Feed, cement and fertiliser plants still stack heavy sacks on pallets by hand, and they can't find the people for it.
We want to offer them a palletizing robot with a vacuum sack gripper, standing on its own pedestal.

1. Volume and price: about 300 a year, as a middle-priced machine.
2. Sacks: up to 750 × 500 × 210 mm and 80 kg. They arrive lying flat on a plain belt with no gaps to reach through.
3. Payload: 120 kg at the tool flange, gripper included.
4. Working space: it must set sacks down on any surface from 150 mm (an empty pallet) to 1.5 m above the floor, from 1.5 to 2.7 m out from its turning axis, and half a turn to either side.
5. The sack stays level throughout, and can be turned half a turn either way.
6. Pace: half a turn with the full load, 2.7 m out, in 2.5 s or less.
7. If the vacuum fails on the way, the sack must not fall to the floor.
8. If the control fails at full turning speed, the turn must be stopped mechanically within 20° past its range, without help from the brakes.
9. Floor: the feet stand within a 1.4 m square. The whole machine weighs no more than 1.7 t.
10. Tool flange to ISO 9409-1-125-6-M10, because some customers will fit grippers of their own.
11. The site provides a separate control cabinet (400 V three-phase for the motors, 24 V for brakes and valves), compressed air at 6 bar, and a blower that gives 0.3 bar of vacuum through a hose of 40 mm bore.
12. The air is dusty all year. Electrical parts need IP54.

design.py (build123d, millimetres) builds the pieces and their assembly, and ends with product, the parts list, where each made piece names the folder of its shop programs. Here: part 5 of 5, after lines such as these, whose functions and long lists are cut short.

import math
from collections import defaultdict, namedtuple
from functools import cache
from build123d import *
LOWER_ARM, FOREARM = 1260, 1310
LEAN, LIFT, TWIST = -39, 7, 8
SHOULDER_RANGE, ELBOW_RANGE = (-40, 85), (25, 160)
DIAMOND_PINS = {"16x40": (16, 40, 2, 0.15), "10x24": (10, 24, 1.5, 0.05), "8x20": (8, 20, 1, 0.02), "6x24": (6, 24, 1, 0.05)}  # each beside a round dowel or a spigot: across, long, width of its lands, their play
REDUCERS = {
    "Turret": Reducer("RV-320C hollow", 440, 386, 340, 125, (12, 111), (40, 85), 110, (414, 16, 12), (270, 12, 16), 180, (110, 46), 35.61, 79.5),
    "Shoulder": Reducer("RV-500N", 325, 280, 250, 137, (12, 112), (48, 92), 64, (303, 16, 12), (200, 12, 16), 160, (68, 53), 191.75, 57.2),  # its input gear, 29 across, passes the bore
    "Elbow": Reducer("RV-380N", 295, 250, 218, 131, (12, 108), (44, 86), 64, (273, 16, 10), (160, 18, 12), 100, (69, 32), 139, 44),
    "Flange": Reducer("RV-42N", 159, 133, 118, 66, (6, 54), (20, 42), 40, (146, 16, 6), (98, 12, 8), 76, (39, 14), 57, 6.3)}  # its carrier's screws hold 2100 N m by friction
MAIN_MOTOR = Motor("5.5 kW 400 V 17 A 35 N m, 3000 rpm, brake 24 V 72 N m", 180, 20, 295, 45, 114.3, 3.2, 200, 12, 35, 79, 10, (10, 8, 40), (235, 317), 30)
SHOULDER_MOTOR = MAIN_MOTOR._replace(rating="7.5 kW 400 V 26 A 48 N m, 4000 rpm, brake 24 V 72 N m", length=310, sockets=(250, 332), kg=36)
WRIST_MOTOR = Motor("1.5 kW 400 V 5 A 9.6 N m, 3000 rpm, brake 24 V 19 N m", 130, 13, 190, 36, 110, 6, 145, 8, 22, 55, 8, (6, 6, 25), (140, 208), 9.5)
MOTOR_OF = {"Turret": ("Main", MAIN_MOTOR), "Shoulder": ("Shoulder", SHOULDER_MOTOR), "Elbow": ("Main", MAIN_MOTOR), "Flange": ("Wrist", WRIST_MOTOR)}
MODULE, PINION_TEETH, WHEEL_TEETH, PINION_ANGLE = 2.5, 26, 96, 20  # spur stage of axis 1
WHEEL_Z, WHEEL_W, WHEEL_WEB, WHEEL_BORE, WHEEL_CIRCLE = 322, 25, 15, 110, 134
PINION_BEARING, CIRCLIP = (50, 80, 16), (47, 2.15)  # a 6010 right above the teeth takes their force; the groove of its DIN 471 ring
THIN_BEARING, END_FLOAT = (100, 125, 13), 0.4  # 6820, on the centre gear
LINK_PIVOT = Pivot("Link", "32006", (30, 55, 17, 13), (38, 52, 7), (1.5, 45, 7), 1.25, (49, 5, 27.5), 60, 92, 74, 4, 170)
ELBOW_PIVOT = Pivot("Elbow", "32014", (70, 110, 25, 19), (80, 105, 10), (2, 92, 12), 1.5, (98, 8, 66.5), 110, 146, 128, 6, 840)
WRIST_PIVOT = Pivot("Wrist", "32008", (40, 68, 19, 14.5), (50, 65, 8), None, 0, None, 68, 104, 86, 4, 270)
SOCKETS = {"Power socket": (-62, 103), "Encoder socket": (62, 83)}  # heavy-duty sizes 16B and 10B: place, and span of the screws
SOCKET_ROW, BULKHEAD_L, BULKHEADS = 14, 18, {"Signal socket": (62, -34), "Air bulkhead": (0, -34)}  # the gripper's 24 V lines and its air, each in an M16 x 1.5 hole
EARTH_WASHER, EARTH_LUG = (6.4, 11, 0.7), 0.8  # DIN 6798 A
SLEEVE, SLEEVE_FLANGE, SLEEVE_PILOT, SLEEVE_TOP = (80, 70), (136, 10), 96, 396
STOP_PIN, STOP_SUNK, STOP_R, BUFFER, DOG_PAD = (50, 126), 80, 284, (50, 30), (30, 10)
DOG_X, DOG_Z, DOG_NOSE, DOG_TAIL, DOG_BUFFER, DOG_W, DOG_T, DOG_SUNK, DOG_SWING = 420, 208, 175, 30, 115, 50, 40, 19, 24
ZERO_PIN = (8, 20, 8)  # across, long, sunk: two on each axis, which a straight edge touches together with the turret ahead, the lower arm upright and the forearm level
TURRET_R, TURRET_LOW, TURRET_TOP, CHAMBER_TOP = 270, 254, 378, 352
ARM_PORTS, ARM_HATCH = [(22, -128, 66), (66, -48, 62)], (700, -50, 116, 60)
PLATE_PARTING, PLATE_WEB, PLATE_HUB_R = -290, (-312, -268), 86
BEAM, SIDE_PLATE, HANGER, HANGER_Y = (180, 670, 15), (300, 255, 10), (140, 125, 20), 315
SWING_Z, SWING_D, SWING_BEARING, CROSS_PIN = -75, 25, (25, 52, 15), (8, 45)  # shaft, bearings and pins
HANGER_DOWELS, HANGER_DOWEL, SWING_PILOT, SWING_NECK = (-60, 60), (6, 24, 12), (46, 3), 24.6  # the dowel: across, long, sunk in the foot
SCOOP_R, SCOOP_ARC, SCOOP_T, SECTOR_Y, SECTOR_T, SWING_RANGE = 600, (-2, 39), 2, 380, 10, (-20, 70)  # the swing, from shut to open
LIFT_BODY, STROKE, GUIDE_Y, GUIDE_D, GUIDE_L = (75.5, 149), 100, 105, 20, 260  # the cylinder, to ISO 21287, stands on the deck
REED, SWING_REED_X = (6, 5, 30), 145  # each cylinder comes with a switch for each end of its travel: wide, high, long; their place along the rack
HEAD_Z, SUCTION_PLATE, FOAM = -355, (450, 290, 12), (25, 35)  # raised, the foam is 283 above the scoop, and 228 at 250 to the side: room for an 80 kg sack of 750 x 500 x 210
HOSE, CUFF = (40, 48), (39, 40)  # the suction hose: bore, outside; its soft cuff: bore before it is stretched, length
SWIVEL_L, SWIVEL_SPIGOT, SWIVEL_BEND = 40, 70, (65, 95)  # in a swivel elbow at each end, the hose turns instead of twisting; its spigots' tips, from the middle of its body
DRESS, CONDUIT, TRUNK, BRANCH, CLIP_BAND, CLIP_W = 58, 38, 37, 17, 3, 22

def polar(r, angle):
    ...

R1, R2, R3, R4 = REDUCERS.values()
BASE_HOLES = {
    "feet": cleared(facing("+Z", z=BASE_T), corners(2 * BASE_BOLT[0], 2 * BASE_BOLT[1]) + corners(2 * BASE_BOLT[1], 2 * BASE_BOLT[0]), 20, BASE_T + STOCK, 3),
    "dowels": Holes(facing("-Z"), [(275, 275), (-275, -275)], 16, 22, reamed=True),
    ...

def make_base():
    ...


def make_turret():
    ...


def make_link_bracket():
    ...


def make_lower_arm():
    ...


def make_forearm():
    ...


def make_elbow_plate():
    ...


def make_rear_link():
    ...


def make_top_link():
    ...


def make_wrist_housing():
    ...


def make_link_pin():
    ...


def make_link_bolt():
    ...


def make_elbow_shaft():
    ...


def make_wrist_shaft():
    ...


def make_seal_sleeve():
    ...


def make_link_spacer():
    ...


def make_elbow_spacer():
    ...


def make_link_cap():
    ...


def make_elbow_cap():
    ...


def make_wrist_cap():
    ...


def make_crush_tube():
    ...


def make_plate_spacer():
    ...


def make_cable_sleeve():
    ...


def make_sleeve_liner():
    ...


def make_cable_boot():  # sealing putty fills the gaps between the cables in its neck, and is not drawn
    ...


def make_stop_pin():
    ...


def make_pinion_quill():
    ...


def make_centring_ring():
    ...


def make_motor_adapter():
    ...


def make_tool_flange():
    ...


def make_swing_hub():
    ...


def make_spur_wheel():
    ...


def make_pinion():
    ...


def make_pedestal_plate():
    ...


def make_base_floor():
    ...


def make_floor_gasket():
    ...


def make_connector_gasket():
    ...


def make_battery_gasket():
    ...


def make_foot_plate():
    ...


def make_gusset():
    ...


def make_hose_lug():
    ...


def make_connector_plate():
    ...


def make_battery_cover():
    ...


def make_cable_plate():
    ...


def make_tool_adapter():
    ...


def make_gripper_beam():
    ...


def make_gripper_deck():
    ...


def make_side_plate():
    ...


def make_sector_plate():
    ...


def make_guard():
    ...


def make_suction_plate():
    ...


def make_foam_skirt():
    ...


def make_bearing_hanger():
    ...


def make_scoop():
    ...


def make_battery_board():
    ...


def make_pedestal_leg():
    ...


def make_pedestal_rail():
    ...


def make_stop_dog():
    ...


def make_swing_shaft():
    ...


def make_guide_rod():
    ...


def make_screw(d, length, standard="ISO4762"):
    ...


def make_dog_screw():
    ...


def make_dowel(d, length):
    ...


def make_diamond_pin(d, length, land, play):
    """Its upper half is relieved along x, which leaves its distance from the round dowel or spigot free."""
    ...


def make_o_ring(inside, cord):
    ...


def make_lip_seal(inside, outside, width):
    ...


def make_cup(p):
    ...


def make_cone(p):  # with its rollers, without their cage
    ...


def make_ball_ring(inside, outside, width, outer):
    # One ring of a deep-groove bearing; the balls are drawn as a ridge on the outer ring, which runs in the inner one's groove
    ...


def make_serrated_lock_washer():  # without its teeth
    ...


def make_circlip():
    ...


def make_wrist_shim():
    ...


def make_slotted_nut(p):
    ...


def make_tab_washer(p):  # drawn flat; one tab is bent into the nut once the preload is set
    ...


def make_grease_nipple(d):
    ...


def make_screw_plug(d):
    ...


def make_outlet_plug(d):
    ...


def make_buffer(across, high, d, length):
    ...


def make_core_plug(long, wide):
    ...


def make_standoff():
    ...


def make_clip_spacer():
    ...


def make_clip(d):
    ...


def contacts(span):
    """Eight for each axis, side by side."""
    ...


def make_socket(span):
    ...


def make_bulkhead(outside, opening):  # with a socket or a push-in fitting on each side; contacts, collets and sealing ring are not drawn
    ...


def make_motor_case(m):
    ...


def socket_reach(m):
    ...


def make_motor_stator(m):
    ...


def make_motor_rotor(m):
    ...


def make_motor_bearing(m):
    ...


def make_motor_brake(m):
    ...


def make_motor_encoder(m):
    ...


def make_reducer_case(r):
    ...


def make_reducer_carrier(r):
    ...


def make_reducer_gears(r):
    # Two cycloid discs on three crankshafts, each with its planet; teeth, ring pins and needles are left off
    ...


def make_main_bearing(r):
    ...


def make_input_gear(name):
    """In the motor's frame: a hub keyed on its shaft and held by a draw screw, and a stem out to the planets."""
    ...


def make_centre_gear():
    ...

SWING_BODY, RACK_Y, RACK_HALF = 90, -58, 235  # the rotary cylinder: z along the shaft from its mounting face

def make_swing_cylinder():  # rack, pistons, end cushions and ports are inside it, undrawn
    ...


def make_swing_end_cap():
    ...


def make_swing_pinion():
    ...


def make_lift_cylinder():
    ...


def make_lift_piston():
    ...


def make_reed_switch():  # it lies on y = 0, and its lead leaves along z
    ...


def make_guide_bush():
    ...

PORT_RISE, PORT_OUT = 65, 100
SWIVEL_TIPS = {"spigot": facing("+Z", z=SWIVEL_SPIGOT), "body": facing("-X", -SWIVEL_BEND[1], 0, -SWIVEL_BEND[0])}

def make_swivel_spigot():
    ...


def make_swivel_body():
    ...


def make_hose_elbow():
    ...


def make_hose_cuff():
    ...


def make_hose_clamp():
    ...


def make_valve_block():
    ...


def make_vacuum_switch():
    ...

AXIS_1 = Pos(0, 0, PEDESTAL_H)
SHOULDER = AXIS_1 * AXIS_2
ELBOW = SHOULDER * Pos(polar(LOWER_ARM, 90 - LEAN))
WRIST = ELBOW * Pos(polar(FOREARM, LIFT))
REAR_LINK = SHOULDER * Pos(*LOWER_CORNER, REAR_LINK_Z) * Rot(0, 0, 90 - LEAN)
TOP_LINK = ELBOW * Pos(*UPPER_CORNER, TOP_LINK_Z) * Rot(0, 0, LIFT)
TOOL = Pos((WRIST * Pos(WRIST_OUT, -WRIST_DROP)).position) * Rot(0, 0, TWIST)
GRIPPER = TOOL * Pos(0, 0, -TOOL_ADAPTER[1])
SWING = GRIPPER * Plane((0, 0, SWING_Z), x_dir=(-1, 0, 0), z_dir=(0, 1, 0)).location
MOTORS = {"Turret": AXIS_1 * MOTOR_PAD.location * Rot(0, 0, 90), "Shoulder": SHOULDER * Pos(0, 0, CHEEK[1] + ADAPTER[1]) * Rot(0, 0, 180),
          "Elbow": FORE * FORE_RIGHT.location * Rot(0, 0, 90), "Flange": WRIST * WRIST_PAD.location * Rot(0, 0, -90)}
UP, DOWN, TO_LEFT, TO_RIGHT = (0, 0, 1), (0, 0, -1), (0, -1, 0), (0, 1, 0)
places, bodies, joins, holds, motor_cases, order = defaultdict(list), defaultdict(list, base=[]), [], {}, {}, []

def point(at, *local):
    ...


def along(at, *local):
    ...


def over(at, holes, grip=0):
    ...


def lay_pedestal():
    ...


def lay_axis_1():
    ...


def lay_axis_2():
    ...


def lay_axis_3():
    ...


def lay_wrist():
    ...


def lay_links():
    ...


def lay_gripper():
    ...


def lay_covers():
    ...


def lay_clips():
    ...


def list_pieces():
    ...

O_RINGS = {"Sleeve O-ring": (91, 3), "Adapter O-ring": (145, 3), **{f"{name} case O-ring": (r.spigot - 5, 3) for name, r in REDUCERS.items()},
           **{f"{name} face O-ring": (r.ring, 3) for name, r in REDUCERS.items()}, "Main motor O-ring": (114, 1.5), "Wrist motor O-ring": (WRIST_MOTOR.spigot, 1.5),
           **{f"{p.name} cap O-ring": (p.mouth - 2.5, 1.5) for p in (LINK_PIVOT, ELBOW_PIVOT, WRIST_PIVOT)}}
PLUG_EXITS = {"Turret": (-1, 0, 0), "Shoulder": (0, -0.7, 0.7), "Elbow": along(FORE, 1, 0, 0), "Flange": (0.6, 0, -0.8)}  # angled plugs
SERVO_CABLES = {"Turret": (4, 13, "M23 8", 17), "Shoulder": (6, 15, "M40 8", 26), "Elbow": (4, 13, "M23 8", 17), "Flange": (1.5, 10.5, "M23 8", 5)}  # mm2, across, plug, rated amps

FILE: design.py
# Electrics. The controller stands in a cabinet of its own, and reaches the robot at three base sockets of unlike size: X1 for motors and brakes, X2 for encoders, X3 for the gripper.
#   3 x 400 V from four servo drives, each on a jacketed, screened torsion cable with its earth core: motors 1 and 3 take 17 A (45 A peak), motor 2 takes 26 A (45 A peak), motor 4 takes 5 A (15 A peak).
#   24 V, 5 A from the cabinet's brake relays: four spring-applied brakes, 1.1 A each, on a screened pair of 0.5 mm2 in each motor's cable.
#   5 V from each drive's encoder input: 0.15 A and a serial pair, on a screened cable with an M17 plug. Every screen has a contact at both ends.
#   4.5 V from three AA cells on the battery board, fused at 100 mA: keeps the encoders' turn counts, on a pair that leaves each encoder cable behind X2.
#   24 V, 1 A from the cabinet's I/O: four valve coils of 85 mA, and an input each for the vacuum switch and the four cylinder switches, on a 12-core cable that runs from X3 through axis 1, and is then tied to the suction hose.
#   An air line beside it brings 6 bar from the base's bulkhead to the valve block. The hose brings 0.3 bar of vacuum to the suction head, which then holds 2200 N; at 100 m3/h it loses 0.02 bar.
#   Blower, filter and changeover valve (suck, blow off) stand beside the cell; their hose comes over the floor to the swivel on the pedestal, from which 2.3 m of slack cross axis 1.
#   Earth: the base has a screw of its own; turret, forearm and wrist are bonded by their motors' flanges, which lie on bare metal.
#   The stop buttons on cabinet and pendant open the drives' contactors and the brake relays, so all brakes close; so does a drive that finds its motor overloaded.
def harnesses():
    def end(on, by, at, out=UP, **more):
        return {"on": on, "by": by, "at": point(at), "out": along(at, *out), **more}

    def covered(cover, *runs):
        return [{"via": list(via), "cover": cover} for via in runs]

    on_turret, on_tool = (lambda *p, at=at: point(at, *p) for at in (AXIS_1, GRIPPER))
    earth = over(AXIS_1, BASE_HOLES["earth"], EARTH_WASHER[2])[0]
    ends = {"earth": end("Earth screw-1", "ring M6", earth, (*polar(1, 30), 0), row=DOWN), "jackets": {"by": "strip", "at": on_turret(370, 55, 105), "along": [1, 0.2, 0.3]},
            **{f"cells{k}": {"board": "Battery board-1", "ref": f"J{k}", "keyed": "like channels, which may be swapped"} for k in (1, 2)}}
    for label, (name, (_, span)) in zip(("X1", "X2"), SOCKETS.items()):
        back = places[name][0] * Pos(0, 0, -14)
        ends[label] = end(f"{name}-1", "spring", back, DOWN, pins={str(n + 1): point(back, *spot) for n, spot in enumerate(contacts(span))})
    wires, cables = [["PE", "X1.8", "earth.1", "6 mm2 flex 600 V green-yellow", 0]], []
    for k, (name, (mm2, across, plug, amps)) in enumerate(SERVO_CABLES.items()):
        n, first, m, cells = k + 1, 8 * k + 1, MOTOR_OF[name][1], f"cells{k // 2 + 1}"
        for label, by, z, out in zip("ME", (plug, "M17 7"), m.sockets, socket_reach(m)):
            ends[f"{label}{n}"] = end(motor_cases[name], by, MOTORS[name] * Pos(out, 0, z), (1, 0, 0), keyed="by the length of its lead", exit=PLUG_EXITS[name])
        power = [(f"U{n}", "brown", amps), (f"V{n}", "black", amps), ("PE", "green-yellow", 0), (f"W{n}", "grey", amps),
                 (f"BRAKE+{n}", "red 0.5 mm2", 1.1), (f"BRAKE-{n}", "blue 0.5 mm2", 1.1), ("SCREEN", "clear 0.5 mm2", 0)]
        cables.append({"kind": f"4x{mm2} screened torsion robot servo cable with brake pair, PUR, 1000 V", "d": across, "from": "X1", "to": f"M{n}",
                       "cores": [[net, str(first + c), str(c + 1), colour, load] for c, (net, colour, load) in enumerate(power)]})
        signals = [(f"5V E{n}", "red", 0.15), (f"GND E{n}", "black", 0.15), (f"SD+{n}", "blue", 0.02), (f"SD-{n}", "white", 0.02), (f"SCREEN{n}", "clear", 0), (f"BAT{n}", "brown", 0.001), ("0V", "green", 0.001)]
        cables.append({"kind": "6x0.25 screened twisted-pair torsion robot cable", "d": 6.1, "from": "jackets", "to": f"E{n}",
                       "cores": [[net, str(first + c), str(c + 1), colour, load] for c, (net, colour, load) in enumerate(signals)]})
        pins = [*[f"X2.{first + c}" for c in range(5)], f"{cells}.{1 + 3 * (k % 2)}", f"{cells}.{2 + k % 2}"]
        wires += [[net, f"jackets.{first + c}", pin, f"0.25 mm2 {colour}", load] for c, (pin, (net, colour, load)) in enumerate(zip(pins, signals))]
    lines = [[net, str(k + 1), str(k + 1), colour, 0.2] for k, (net, colour) in enumerate(
        (("+24V", "brown"), ("0V IO", "blue"), ("VACUUM OK", "white"), ("OPEN", "green"), ("RAISE", "pink"), ("CLOSE", "yellow"),
         ("IS OPEN", "black"), ("LOWER", "grey"), ("IS SHUT", "red"), ("IS UP", "violet"), ("IS DOWN", "grey-pink")))]
    valves, switch = places["Valve block"][0], places["Vacuum switch"][0]
    spigot = lambda part, k: end(f"Hose swivel {part}-{k}", "fitting", places["Hose swivel body"][k - 1] * SWIVEL_TIPS[part].location)
    hose = f"white corrugated PU hose {HOSE[1]}x{HOSE[0]}"
    ends |= {"X3": end("Signal socket-1", "M12 12", places["Signal socket"][0] * Pos(0, 0, -BULKHEAD_L), DOWN), "valves": end("Valve block-1", "M12 12", valves * Pos(75, 13, -30), (1, 0, 0)),
             "air in": end("Air bulkhead-1", "fitting", places["Air bulkhead"][0] * Pos(0, 0, -BULKHEAD_L), DOWN), "air": end("Valve block-1", "fitting", valves * Pos(75, -13, -30), (1, 0, 0)),
             "gripper swivel": spigot("spigot", 1), "pedestal swivel": spigot("spigot", 2)}
    cables += [{"kind": hose, "d": HOSE[1], "from": "pedestal swivel", "to": "gripper swivel"}, {"kind": "black PU hose", "d": 8, "from": "air in", "to": "air"},
               {"kind": "12x0.14 torsion robot cable", "d": 5.8, "from": "X3", "to": "valves", "cores": lines}]
    last_tie = places["Hose swivel body"][0] * Pos(0, 0, SWIVEL_SPIGOT + 80)  # air line and valve cable leave the hose here, slack enough to follow the swivel round
    arm = {"name": "Arm", "after": "@battery cover", "ends": ends, "wires": wires, "cables": cables, "holds": holds | {"last tie": {"at": point(last_tie), "along": along(last_tie)}},
           "runs": [["X1", 400, on_turret(300, -105, 125), on_turret(185, -105, 128), "earth"], ["X2", 85, "jackets"], *covered("ties", ("X1", 385, "base"), ("jackets", 385, "base")),
                    ["X3", 420, "base"], ["air in", 410, "base"],
                    *covered("sleeve", ("jackets", 500, on_turret(200, 150, 90), on_turret(70, 220, 85), "cells1"), ("jackets", 505, on_turret(160, 135, 110), on_turret(70, 220, 105), "cells2")),
                    # The cables lie in a loose loop on the base's floor and rise, greased, through the liner: the half turn of axis 1 spreads over 1.4 m, 129 degrees a metre.
                    ["base", 1400, *[on_turret(*polar(r, a), 30) for r, a in ((220, 245), (205, 195), (140, 150))], on_turret(-25, 35, 65), on_turret(0, 0, 170), on_turret(0, 0, 480), "turret"],
                    ["turret", 345, on_turret(20, 110, 780), "M1"], ["turret", 285, "E1"], ["turret", 455, on_turret(-30, 130, 790), "M2"], ["turret", 580, on_turret(-50, 170, 810), "E2"],
                    ["forearm 1", 520, "M3"], ["forearm 1", 475, "E3"], ["wrist", 150, "M4"], ["wrist", 210, "E4"],
                    *covered("braid", ("forearm 3", 380, "wrist")),
                    *covered("conduit 29", ("turret", 535, on_turret(5, -140, 775), "plate", 166, "shoulder", 835, on_turret(-270, -400, 560), on_turret(-200, -390, 820), "arm low", 484, "arm high",
                                            880, [500, -400, 2280], [420, -400, 2440], "elbow", 1065, [260, -230, 2700], [420, 100, 2590], "forearm 1", 452, "forearm 2", 445, "forearm 3")),
                    *covered("ties", ("shoulder", 510, [-50, -330, 1070], [80, -390, 1010], [190, -380, 1060], "hose turret"),
                             ("pedestal swivel", 2300, [580, 350, 450], [720, 520, 650], [780, 280, 830], [640, -80, 900], [400, -310, 960], "hose turret",
                              950, [-150, -470, 1450], [-190, -450, 1650], "hose arm low", 267, "hose arm high",
                              1800, [480, -450, 2170], [750, -470, 2400], [471, -450, 2634], [204, -400, 2693], "hose link",
                              2750, [-600, -280, 2660], [-979, -330, 2630], [-1280, -520, 2460], [-1320, -780, 2150], [-1060, -720, 1900], "last tie", 81, "gripper swivel")),
                    ["last tie", 450, on_tool(260, -290, -160), on_tool(250, -190, -115), on_tool(170, -190, -65), "air"],
                    ["last tie", 430, on_tool(270, -285, -170), on_tool(260, -175, -120), on_tool(185, -170, -65), "valves"]]}

    def lead(name, kind, d, length, start, finish, *way):
        return {"name": name, "ends": {"a": start, "b": finish}, "runs": [["a", length, *[on_tool(*p) for p in way], "b"]], "cables": [{"kind": kind, "d": d, "from": "a", "to": "b"}]}

    leads = [lead("Vacuum switch lead", "moulded robot cable", 4.5, 470, end("Valve block-1", "M8 3", valves * Pos(-75, -13, -30), (-1, 0, 0), exit=DOWN),
                  end("Vacuum switch-1", "M8 3", switch * Pos(0, -24, 50), (0, -1, 0)), (-100, -300, -300)),
             lead("Head hose", hose, HOSE[1], 1050, spigot("body", 1), end("Hose elbow-1", "fitting", places["Hose cuff"][0]), (600, -240, -140))]
    for side, swing, lift, z, length in ((-1, "Scoop open", "Head down", LIFT_BODY[1] - 9, 215), (1, "Scoop shut", "Head up", 14, 285)):
        port = lambda x, y, **more: end("Valve block-1", "fitting", valves * Pos(side * x, y, -42), DOWN, **more)
        outward = along(GRIPPER, side, 0.5, -1)  # an angled fitting leads the hose clear of the side plate's edge
        leads += [lead(swing, "blue PU hose", 6, 530, port(65, -13, exit=outward), end("Swing cylinder-1", "fitting", GRIPPER * Pos(side * 180, HANGER_Y - SWING_BODY / 2 - 32, SWING_Z + RACK_Y), TO_LEFT), (side * 130, -150, -135)),
                  lead(lift, "blue PU hose", 6, length, port(35, 13), end("Lift cylinder-1", "fitting", places["Lift cylinder"][0] * Pos(side * 22, -LIFT_BODY[0] / 2, z), TO_LEFT))]

    def switch_lead(name, piece, k, x, *run, **more):
        ends = {"a": end("Valve block-1", "M8 3", valves * Pos(x, 38, -7), TO_RIGHT), "b": end(f"{piece}-{k + 1}", "lead", places[piece][k] * Pos(0, REED[1] / 2, REED[2] / 2))}
        return {"name": name, "ends": ends, "runs": [["a", *run, "b"]], "cables": [{"kind": "2x0.14 moulded robot cable", "d": 3, "from": "a", "to": "b"}], **more}

    for k, (side, swing, lift, length) in enumerate(((-1, "Scoop open", "Head up", 200), (1, "Scoop shut", "Head down", 280))):
        ties = {f"tie {n + 1}": {"tie": f"Side plate-{2 - k}", "at": on_tool(side * (BEAM[0] / 2 - 2), y, -127), "along": along(GRIPPER, *TO_RIGHT)} for n, y in enumerate((-40, 90))}
        leads += [switch_lead(f"{swing} lead", "Swing cylinder switch", k, side * 55, 170, "tie 1", 131, "tie 2", 180, holds=ties),
                  switch_lead(f"{lift} lead", "Lift cylinder switch", k, side * 25, length, on_tool(side * 38, -30, -55))]
    return [arm, *leads]


def hinge(name, on, moves, at, way=UP, **more):
    return {"name": name, "type": "hinge", "on": on, "moves": moves, "at": point(at), "axis": along(at, *way), **more}


if __name__ == "__main__":
    for lay in (lay_pedestal, lay_axis_1, lay_axis_2, lay_axis_3, lay_wrist, lay_links, lay_gripper, lay_clips, lay_covers):
        lay()

    def copies(name, piece):
        return [at * piece for at in places[name]]

    assembly = Compound(children=[
        *copies("Foot plate", make_foot_plate()),  # Foot plate
        *copies("Pedestal leg", make_pedestal_leg()),  # Pedestal leg
        *copies("Gusset", make_gusset()),  # Gusset
        *copies("Pedestal rail", make_pedestal_rail()),  # Pedestal rail
        *copies("Hose lug", make_hose_lug()),  # Hose lug
        *copies("Pedestal plate", make_pedestal_plate()),  # Pedestal plate
        *copies("Dowel 16x40", make_dowel(16, 40)),  # Dowel 16x40
        *copies("Diamond pin 16x40", make_diamond_pin(*DIAMOND_PINS["16x40"])),  # Diamond pin 16x40
        *copies("Turret", make_turret()),  # Turret
        *copies("Pinion quill", make_pinion_quill()),  # Pinion quill
        *copies("Sleeve seal", make_lip_seal(SLEEVE[0], 100, 10)),  # Sleeve seal
        *copies("Centre gear", make_centre_gear()),  # Centre gear
        *copies("Spur wheel", make_spur_wheel()),  # Spur wheel
        *copies("Screw M8x25", make_screw(8, 25)),  # Screw M8x25
        *copies("Centre bearing outer ring", make_ball_ring(*THIN_BEARING, True)),  # Centre bearing outer ring
        *copies("Centre bearing inner ring", make_ball_ring(*THIN_BEARING, False)),  # Centre bearing inner ring
        *copies("Turret reducer case", make_reducer_case(R1)),  # Turret reducer case
        *copies("Turret main bearing", make_main_bearing(R1)),  # Turret main bearing
        *copies("Turret reducer carrier", make_reducer_carrier(R1)),  # Turret reducer carrier
        *copies("Turret cycloid set", make_reducer_gears(R1)),  # Turret cycloid set
        *copies("Turret case O-ring", make_o_ring(*O_RINGS["Turret case O-ring"])),  # Turret case O-ring
        *copies("Turret face O-ring", make_o_ring(*O_RINGS["Turret face O-ring"])),  # Turret face O-ring
        *copies("Screw M12x65", make_screw(12, 65)),  # Screw M12x65
        *copies("Stop pin", make_stop_pin()),  # Stop pin
        *copies("Base", make_base()),  # Base
        *copies("Screw M16x60", make_screw(16, 60)),  # Screw M16x60
        *copies("Cable sleeve", make_cable_sleeve()),  # Cable sleeve
        *copies("Sleeve liner", make_sleeve_liner()),  # Sleeve liner
        *copies("Cable boot", make_cable_boot()),  # Cable boot
        *copies("Sleeve O-ring", make_o_ring(*O_RINGS["Sleeve O-ring"])),  # Sleeve O-ring
        *copies("Screw M6x20", make_screw(6, 20)),  # Screw M6x20
        *copies("Serrated lock washer", make_serrated_lock_washer()),  # Serrated lock washer
        *copies("Earth screw", make_screw(6, 12)),  # Earth screw
        *copies("Plate spacer", make_plate_spacer()),  # Plate spacer
        *copies("Cable clip", make_clip(BRANCH)),  # Cable clip
        *copies("Clip spacer", make_clip_spacer()),  # Clip spacer
        *copies("Screw M8x100", make_screw(8, 100)),  # Screw M8x100
        *copies("Outlet plug M20", make_outlet_plug(20)),  # Outlet plug M20
        *copies("Outlet plug M10", make_outlet_plug(10)),  # Outlet plug M10
        *copies("Zero pin", make_dowel(*ZERO_PIN[:2])),  # Zero pin
        *copies("Screw M20x55", make_screw(20, 55)),  # Screw M20x55
        *copies("Buffer", make_buffer(*BUFFER, 12, 12)),  # Buffer
        *copies("Crush tube", make_crush_tube()),  # Crush tube
        *copies("Dog buffer", make_buffer(*DOG_PAD, 8, 6)),  # Dog buffer
        *copies("Stop dog", make_stop_dog()),  # Stop dog
        *copies("Shoulder screw", make_dog_screw()),  # Shoulder screw
        *copies("Main motor case", make_motor_case(MAIN_MOTOR)),  # Main motor case
        *copies("Main motor stator", make_motor_stator(MAIN_MOTOR)),  # Main motor stator
        *copies("Main motor brake", make_motor_brake(MAIN_MOTOR)),  # Main motor brake
        *copies("Main motor encoder", make_motor_encoder(MAIN_MOTOR)),  # Main motor encoder
        *copies("Main motor bearing", make_motor_bearing(MAIN_MOTOR)),  # Main motor bearing
        *copies("Main motor rotor", make_motor_rotor(MAIN_MOTOR)),  # Main motor rotor
        *copies("Main motor O-ring", make_o_ring(*O_RINGS["Main motor O-ring"])),  # Main motor O-ring
        *copies("Pinion", make_pinion()),  # Pinion
        *copies("Pinion bearing outer ring", make_ball_ring(*PINION_BEARING, True)),  # Pinion bearing outer ring
        *copies("Pinion bearing inner ring", make_ball_ring(*PINION_BEARING, False)),  # Pinion bearing inner ring
        *copies("Circlip", make_circlip()),  # Circlip
        *copies("Screw M10x70", make_screw(10, 70)),  # Screw M10x70
        *copies("Screw M12x40", make_screw(12, 40)),  # Screw M12x40
        *copies("Grease nipple M10", make_grease_nipple(10)),  # Grease nipple M10
        *copies("Screw plug M10", make_screw_plug(10)),  # Screw plug M10
        *copies("Lower arm", make_lower_arm()),  # Lower arm
        *copies("Shoulder reducer case", make_reducer_case(R2)),  # Shoulder reducer case
        *copies("Shoulder main bearing", make_main_bearing(R2)),  # Shoulder main bearing
        *copies("Shoulder reducer carrier", make_reducer_carrier(R2)),  # Shoulder reducer carrier
        *copies("Shoulder cycloid set", make_reducer_gears(R2)),  # Shoulder cycloid set
        *copies("Shoulder case O-ring", make_o_ring(*O_RINGS["Shoulder case O-ring"])),  # Shoulder case O-ring
        *copies("Shoulder face O-ring", make_o_ring(*O_RINGS["Shoulder face O-ring"])),  # Shoulder face O-ring
        *copies("Hatch plug", make_core_plug(*ARM_HATCH[2:])),  # Hatch plug
        *copies("Core plug 66", make_core_plug(66, 66)),  # Core plug 66
        *copies("Motor adapter", make_motor_adapter()),  # Motor adapter
        *copies("Adapter O-ring", make_o_ring(*O_RINGS["Adapter O-ring"])),  # Adapter O-ring
        *copies("Grease nipple M12", make_grease_nipple(12)),  # Grease nipple M12
        *copies("Screw plug M12", make_screw_plug(12)),  # Screw plug M12
        *copies("Screw M10x30", make_screw(10, 30)),  # Screw M10x30
        *copies("Shoulder motor case", make_motor_case(SHOULDER_MOTOR)),  # Shoulder motor case
        *copies("Shoulder motor stator", make_motor_stator(SHOULDER_MOTOR)),  # Shoulder motor stator
        *copies("Shoulder motor brake", make_motor_brake(SHOULDER_MOTOR)),  # Shoulder motor brake
        *copies("Shoulder motor encoder", make_motor_encoder(SHOULDER_MOTOR)),  # Shoulder motor encoder
        *copies("Shoulder motor bearing", make_motor_bearing(SHOULDER_MOTOR)),  # Shoulder motor bearing
        *copies("Shoulder motor rotor", make_motor_rotor(SHOULDER_MOTOR)),  # Shoulder motor rotor
        *copies("Shoulder input gear", make_input_gear("Shoulder")),  # Shoulder input gear
        *copies("Screw M10x25", make_screw(10, 25)),  # Screw M10x25
        *copies("Screw M12x35", make_screw(12, 35)),  # Screw M12x35
        *copies("Forearm", make_forearm()),  # Forearm
        *copies("Elbow reducer case", make_reducer_case(R3)),  # Elbow reducer case
        *copies("Elbow main bearing", make_main_bearing(R3)),  # Elbow main bearing
        *copies("Elbow reducer carrier", make_reducer_carrier(R3)),  # Elbow reducer carrier
        *copies("Elbow cycloid set", make_reducer_gears(R3)),  # Elbow cycloid set
        *copies("Elbow case O-ring", make_o_ring(*O_RINGS["Elbow case O-ring"])),  # Elbow case O-ring
        *copies("Elbow face O-ring", make_o_ring(*O_RINGS["Elbow face O-ring"])),  # Elbow face O-ring
        *copies("Screw M10x65", make_screw(10, 65)),  # Screw M10x65
        *copies("Core plug 56", make_core_plug(56, 56)),  # Core plug 56
        *copies("Core plug 30", make_core_plug(30, 30)),  # Core plug 30
        *copies("Screw M12x55", make_screw(12, 55)),  # Screw M12x55
        *copies("Elbow input gear", make_input_gear("Elbow")),  # Elbow input gear
        *copies("Elbow shaft", make_elbow_shaft()),  # Elbow shaft
        *copies("Wrist housing", make_wrist_housing()),  # Wrist housing
        *copies("Flange reducer case", make_reducer_case(R4)),  # Flange reducer case
        *copies("Flange main bearing", make_main_bearing(R4)),  # Flange main bearing
        *copies("Flange reducer carrier", make_reducer_carrier(R4)),  # Flange reducer carrier
        *copies("Flange cycloid set", make_reducer_gears(R4)),  # Flange cycloid set
        *copies("Flange case O-ring", make_o_ring(*O_RINGS["Flange case O-ring"])),  # Flange case O-ring
        *copies("Flange face O-ring", make_o_ring(*O_RINGS["Flange face O-ring"])),  # Flange face O-ring
        *copies("Screw M6x35", make_screw(6, 35)),  # Screw M6x35
        *copies("Tool flange", make_tool_flange()),  # Tool flange
        *copies("Diamond pin 8x20", make_diamond_pin(*DIAMOND_PINS["8x20"])),  # Diamond pin 8x20
        *copies("Dowel 10x40", make_dowel(10, 40)),  # Dowel 10x40
        *copies("Dowel 10x24", make_dowel(10, 24)),  # Dowel 10x24
        *copies("Diamond pin 10x24", make_diamond_pin(*DIAMOND_PINS["10x24"])),  # Diamond pin 10x24
        *copies("Wrist motor case", make_motor_case(WRIST_MOTOR)),  # Wrist motor case
        *copies("Wrist motor stator", make_motor_stator(WRIST_MOTOR)),  # Wrist motor stator
        *copies("Wrist motor brake", make_motor_brake(WRIST_MOTOR)),  # Wrist motor brake
        *copies("Wrist motor encoder", make_motor_encoder(WRIST_MOTOR)),  # Wrist motor encoder
        *copies("Wrist motor bearing", make_motor_bearing(WRIST_MOTOR)),  # Wrist motor bearing
        *copies("Wrist motor rotor", make_motor_rotor(WRIST_MOTOR)),  # Wrist motor rotor
        *copies("Wrist motor O-ring", make_o_ring(*O_RINGS["Wrist motor O-ring"])),  # Wrist motor O-ring
        *copies("Flange input gear", make_input_gear("Flange")),  # Flange input gear
        *copies("Screw M8x30", make_screw(8, 30)),  # Screw M8x30
        *copies("Wrist seal", make_lip_seal(*WRIST_PIVOT.seal)),  # Wrist seal
        *copies("Wrist shaft", make_wrist_shaft()),  # Wrist shaft
        *copies("Set screw M10x30", make_screw(10, 30, "ISO4026")),  # Set screw M10x30
        *copies("Seal sleeve", make_seal_sleeve()),  # Seal sleeve
        *copies("Wrist bearing cone", make_cone(WRIST_PIVOT)),  # Wrist bearing cone
        *copies("Wrist bearing cup", make_cup(WRIST_PIVOT)),  # Wrist bearing cup
        *copies("Wrist shim", make_wrist_shim()),  # Wrist shim
        *copies("Wrist cap", make_wrist_cap()),  # Wrist cap
        *copies("Wrist cap O-ring", make_o_ring(*O_RINGS["Wrist cap O-ring"])),  # Wrist cap O-ring
        *copies("Painted screw M6x16", make_screw(6, 16)),  # Painted screw M6x16
        *copies("Top link", make_top_link()),  # Top link
        *copies("Link seal", make_lip_seal(*LINK_PIVOT.seal)),  # Link seal
        *copies("Link pin", make_link_pin()),  # Link pin
        *copies("Link bearing cone", make_cone(LINK_PIVOT)),  # Link bearing cone
        *copies("Link bearing cup", make_cup(LINK_PIVOT)),  # Link bearing cup
        *copies("Link spacer", make_link_spacer()),  # Link spacer
        *copies("Link tab washer", make_tab_washer(LINK_PIVOT)),  # Link tab washer
        *copies("Link slotted nut", make_slotted_nut(LINK_PIVOT)),  # Link slotted nut
        *copies("Link cap", make_link_cap()),  # Link cap
        *copies("Link cap O-ring", make_o_ring(*O_RINGS["Link cap O-ring"])),  # Link cap O-ring
        *copies("Link bolt", make_link_bolt()),  # Link bolt
        *copies("Rear link", make_rear_link()),  # Rear link
        *copies("Link bracket", make_link_bracket()),  # Link bracket
        *copies("Elbow plate", make_elbow_plate()),  # Elbow plate
        *copies("Elbow seal", make_lip_seal(*ELBOW_PIVOT.seal)),  # Elbow seal
        *copies("Elbow bearing cone", make_cone(ELBOW_PIVOT)),  # Elbow bearing cone
        *copies("Elbow bearing cup", make_cup(ELBOW_PIVOT)),  # Elbow bearing cup
        *copies("Elbow spacer", make_elbow_spacer()),  # Elbow spacer
        *copies("Elbow tab washer", make_tab_washer(ELBOW_PIVOT)),  # Elbow tab washer
        *copies("Elbow slotted nut", make_slotted_nut(ELBOW_PIVOT)),  # Elbow slotted nut
        *copies("Elbow cap", make_elbow_cap()),  # Elbow cap
        *copies("Elbow cap O-ring", make_o_ring(*O_RINGS["Elbow cap O-ring"])),  # Elbow cap O-ring
        *copies("Cable plate", make_cable_plate()),  # Cable plate
        *copies("Screw M10x110", make_screw(10, 110)),  # Screw M10x110
        *copies("Tool adapter", make_tool_adapter()),  # Tool adapter
        *copies("Centring ring", make_centring_ring()),  # Centring ring
        *copies("Gripper beam", make_gripper_beam()),  # Gripper beam
        *copies("Valve block", make_valve_block()),  # Valve block
        *copies("Screw M5x25", make_screw(5, 25)),  # Screw M5x25
        *copies("Bearing hanger", make_bearing_hanger()),  # Bearing hanger
        *copies("Dowel 6x24", make_dowel(*HANGER_DOWEL[:2])),  # Dowel 6x24
        *copies("Diamond pin 6x24", make_diamond_pin(*DIAMOND_PINS["6x24"])),  # Diamond pin 6x24
        *copies("Swing bearing outer ring", make_ball_ring(*SWING_BEARING, True)),  # Swing bearing outer ring
        *copies("Swing bearing inner ring", make_ball_ring(*SWING_BEARING, False)),  # Swing bearing inner ring
        *copies("Swing cylinder", make_swing_cylinder()),  # Swing cylinder
        *copies("Swing cylinder cap", make_swing_end_cap()),  # Swing cylinder cap
        *copies("Swing cylinder switch", make_reed_switch()),  # Swing cylinder switch
        *copies("Swing cylinder pinion", make_swing_pinion()),  # Swing cylinder pinion
        *copies("Screw M8x35", make_screw(8, 35)),  # Screw M8x35
        *copies("Swing shaft", make_swing_shaft()),  # Swing shaft
        *copies("Swing hub", make_swing_hub()),  # Swing hub
        *copies("Cross pin", make_dowel(*CROSS_PIN)),  # Cross pin
        *copies("Gripper deck", make_gripper_deck()),  # Gripper deck
        *copies("Lift cylinder", make_lift_cylinder()),  # Lift cylinder
        *copies("Lift piston", make_lift_piston()),  # Lift piston
        *copies("Lift cylinder switch", make_reed_switch()),  # Lift cylinder switch
        *copies("Guide bush", make_guide_bush()),  # Guide bush
        *copies("Screw M5x20", make_screw(5, 20)),  # Screw M5x20
        *copies("Guard", make_guard()),  # Guard
        *copies("Screw M6x16", make_screw(6, 16)),  # Screw M6x16
        *copies("Suction plate", make_suction_plate()),  # Suction plate
        *copies("Hose elbow", make_hose_elbow()),  # Hose elbow
        *copies("Hose cuff", make_hose_cuff()),  # Hose cuff
        *copies("Hose clamp", make_hose_clamp()),  # Hose clamp
        *copies("Vacuum switch", make_vacuum_switch()),  # Vacuum switch
        *copies("Guide rod", make_guide_rod()),  # Guide rod
        *copies("Foam skirt", make_foam_skirt()),  # Foam skirt
        *copies("Side plate", make_side_plate()),  # Side plate
        *copies("Screw M6x25", make_screw(6, 25)),  # Screw M6x25
        *copies("Sector plate", make_sector_plate()),  # Sector plate
        *copies("Scoop", make_scoop()),  # Scoop
        *copies("Button screw M5x12", make_screw(5, 12, "ISO7380")),  # Button screw M5x12
        *copies("Conduit clip", make_clip(CONDUIT)),  # Conduit clip
        *copies("Trunk clip", make_clip(TRUNK)),  # Trunk clip
        *copies("Screw M8x12", make_screw(8, 12)),  # Screw M8x12
        *copies("Hose clip", make_clip(DRESS)),  # Hose clip
        *copies("Hose swivel body", make_swivel_body()),  # Hose swivel body
        *copies("Hose swivel spigot", make_swivel_spigot()),  # Hose swivel spigot
        *copies("Connector plate", make_connector_plate()),  # Connector plate
        *copies("Power socket", make_socket(SOCKETS["Power socket"][1])),  # Power socket
        *copies("Encoder socket", make_socket(SOCKETS["Encoder socket"][1])),  # Encoder socket
        *copies("Screw M4x8", make_screw(4, 8)),  # Screw M4x8
        *copies("Screw M6x12", make_screw(6, 12)),  # Screw M6x12
        *copies("Battery cover", make_battery_cover()),  # Battery cover
        *copies("Standoff", make_standoff()),  # Standoff
        *copies("Battery board", make_battery_board()),  # Battery board
        *copies("Screw M3x6", make_screw(3, 6)),  # Screw M3x6
        *copies("Signal socket", make_bulkhead(12, (8, 9))),  # Signal socket
        *copies("Air bulkhead", make_bulkhead(14, (8, BULKHEAD_L))),  # Air bulkhead
        *copies("Connector gasket", make_connector_gasket()),  # Connector gasket
        *copies("Battery gasket", make_battery_gasket()),  # Battery gasket
        *copies("Base floor", make_base_floor()),  # Base floor
        *copies("Floor gasket", make_floor_gasket()),  # Floor gasket
    ])

    included = 90 + LEAN + LIFT
    product = {
        "name": "Four-axis palletizing robot with vacuum sack gripper",
        "yearly": 300,
        "pieces": list_pieces(),
        "bodies": bodies,
        "joins": joins,
        "joints": [
            hinge("turret", "base", "turret", AXIS_1 * Pos(0, 0, TURRET_LOW), range=[-180, 180]),
            hinge("shoulder", "turret", "lower arm", SHOULDER * Pos(0, 0, -60), DOWN, range=[a - LEAN for a in SHOULDER_RANGE]),
            # The controller also keeps the forearm between 20 degrees above level and 120 below, where the upper parallelogram is 15 degrees or more from flat;
            # "after" is the shoulder angle at which that leaves the elbow its whole range
            hinge("elbow", "lower arm", "forearm", ELBOW * Pos(0, 0, -60), range=[a - included for a in ELBOW_RANGE], after={"shoulder": 91}),
            hinge("wrist pivot", "forearm", "wrist", WRIST),
            # The robot's own range. The gripper's hose turns in its swivel; toward the ends it lies round wrist and gripper, so a cell's programs stay nearer the middle
            hinge("flange", "wrist", "gripper", TOOL * Pos(0, 0, 50), range=[-360 - TWIST, 360 - TWIST]),
            hinge("elbow plate", "lower arm", "elbow plate", ELBOW * Pos(0, 0, PLATE_PARTING)),
            hinge("rear link", "turret", "rear link", REAR_LINK),
            hinge("top link", "elbow plate", "top link", TOP_LINK),
            hinge("centre gear", "turret", "centre gear", AXIS_1 * Pos(0, 0, WHEEL_Z)),
            *[hinge(f"{name.lower()} rotor", on, f"{name.lower()} rotor", at) for (name, at), on in zip(MOTORS.items(), ("turret", "turret", "forearm", "wrist"))],
            hinge("stop dog", "base", "stop dog", places["Stop dog"][0], range=[-DOG_SWING, DOG_SWING]),
            hinge("scoop", "gripper", "scoop", SWING, range=SWING_RANGE),
            {"name": "suction lift", "type": "slide", "on": "gripper", "moves": "suction head", "at": point(GRIPPER, 0, 0, -SIDE_PLATE[1]), "axis": DOWN, "range": [0, STROKE], "after": {"scoop": 60}}],
        "loops": [{"between": ["rear link", "elbow plate"], "at": point(REAR_LINK, LOWER_ARM, 0), "axis": TO_RIGHT},
                  {"between": ["top link", "wrist"], "at": point(TOP_LINK, FOREARM, 0), "axis": TO_RIGHT}],
        "couples": [{"follows": "centre gear", "drive": "turret", "ratio": -R1.ratio, "between": ["Centre gear-1", "Turret cycloid set-1"], "unit": True},
                    {"follows": "turret rotor", "drive": "centre gear", "ratio": -WHEEL_TEETH / PINION_TEETH, "between": ["Pinion-1", "Spur wheel-1"]},
                    *[{"follows": f"{name.lower()} rotor", "drive": name.lower(), "ratio": sign * REDUCERS[name].ratio, "between": [f"{name} input gear-1", f"{name} {output}-1"], "unit": True}
                      for name, sign, output in (("Shoulder", 1, "reducer case"), ("Elbow", -1, "cycloid set"), ("Flange", 1, "cycloid set"))]],
        "followers": [{"joint": "stop dog", "between": ["Stop dog-1", "Stop pin-1"], "pushed": True}],
        "stops": [{"joint": "suction lift", "at": end, "between": ["Lift piston-1", "Lift cylinder-1"]} for end in (0, STROKE)]
                 + [{"joint": "stop dog", "at": side * DOG_SWING, "between": ["Stop dog-1", f"Dog buffer-{k}"]} for side, k in ((-1, 1), (1, 2))],
        # Rated is the lesser of the reducer's rating and motor x ratio x 0.85. The shoulder bears 6770 N m with 120 kg at full stretch. Its motor gives 7820 without end and its
        # brake holds 13800; the reducer's 4900 is the mean torque for 6000 hours, so a cell that works mostly at full stretch shortens its life. Its peak leaves 5500 for speeding up.
        "drives": [{"joint": "turret", "by": ["Main motor stator-1", "Main motor rotor-1"], "rated": 3136, "peak": 7840, "speed": 130, "brake": True},
                   {"joint": "shoulder", "by": ["Shoulder motor stator-1", "Shoulder motor rotor-1"], "rated": 4900, "peak": 12250, "speed": 110, "brake": True},
                   {"joint": "elbow", "by": ["Main motor stator-2", "Main motor rotor-2"], "rated": 3724, "peak": 9310, "speed": 120, "brake": True},
                   {"joint": "flange", "by": ["Wrist motor stator-1", "Wrist motor rotor-1"], "rated": 412, "peak": 1029, "speed": 300, "brake": True},
                   {"joint": "scoop", "by": ["Swing cylinder-1", "Swing cylinder pinion-1"], "rated": 60, "peak": 70, "speed": 120},
                   {"joint": "suction lift", "by": ["Lift cylinder-1", "Lift piston-1"], "rated": 1600, "peak": 1870, "speed": 300}],
        "tools": [{"on": "Tool flange-1", "at": point(TOOL), "payload_kg": 80}],  # the heaviest sack; with the gripper that is drawn, an estimated 41 to 44 kg, it exceeds the flange's 120 kg by 1 to 4 kg
        "harnesses": harnesses(),  # each is listed at one step, but is laid as its clips go on; the base sockets are wired on the bench
        "order": order,  # each arm hangs in the hoist until its braked motor is in; chambers and pivots are greased, outlets open
        "show": [{"move": {"shoulder": 48, "elbow": 14, "scoop": 65}, "seconds": 1.3}, {"move": {"suction lift": STROKE}, "seconds": 0.4}, {"move": {"suction lift": 0}, "seconds": 0.4},
                 {"move": {"shoulder": 25, "elbow": 18, "scoop": -18}, "seconds": 0.8}, {"move": {"turret": 90, "shoulder": 65, "elbow": 32, "flange": -60}, "seconds": 1.4},
                 {"move": {"scoop": 65}, "seconds": 0.7}, {"move": {"turret": 0, "shoulder": 0, "elbow": 0, "flange": 0, "scoop": 0}, "seconds": 1.4}],
        "stands": False,
        "mounted": [f"Foot plate-{k + 1}" for k in range(4)],
        "spec": {"grams": 1537000, "volts": 400, "ip": 54, "mates": [["Tool flange-1", "PCD 125"]],
                 "loads": [{"on": "Suction plate-1", "newtons": 785, "way": DOWN}],
                 # 0.3 bar below the room's pressure
                 "flows": [{"of": "air", "bar": 0.3, "in": point(GRIPPER, 0, 50, HEAD_Z - SUCTION_PLATE[2] - 12), "out": point(places["Hose elbow"][0], PORT_OUT - 8, 0, PORT_RISE), "bore": 32}]}}
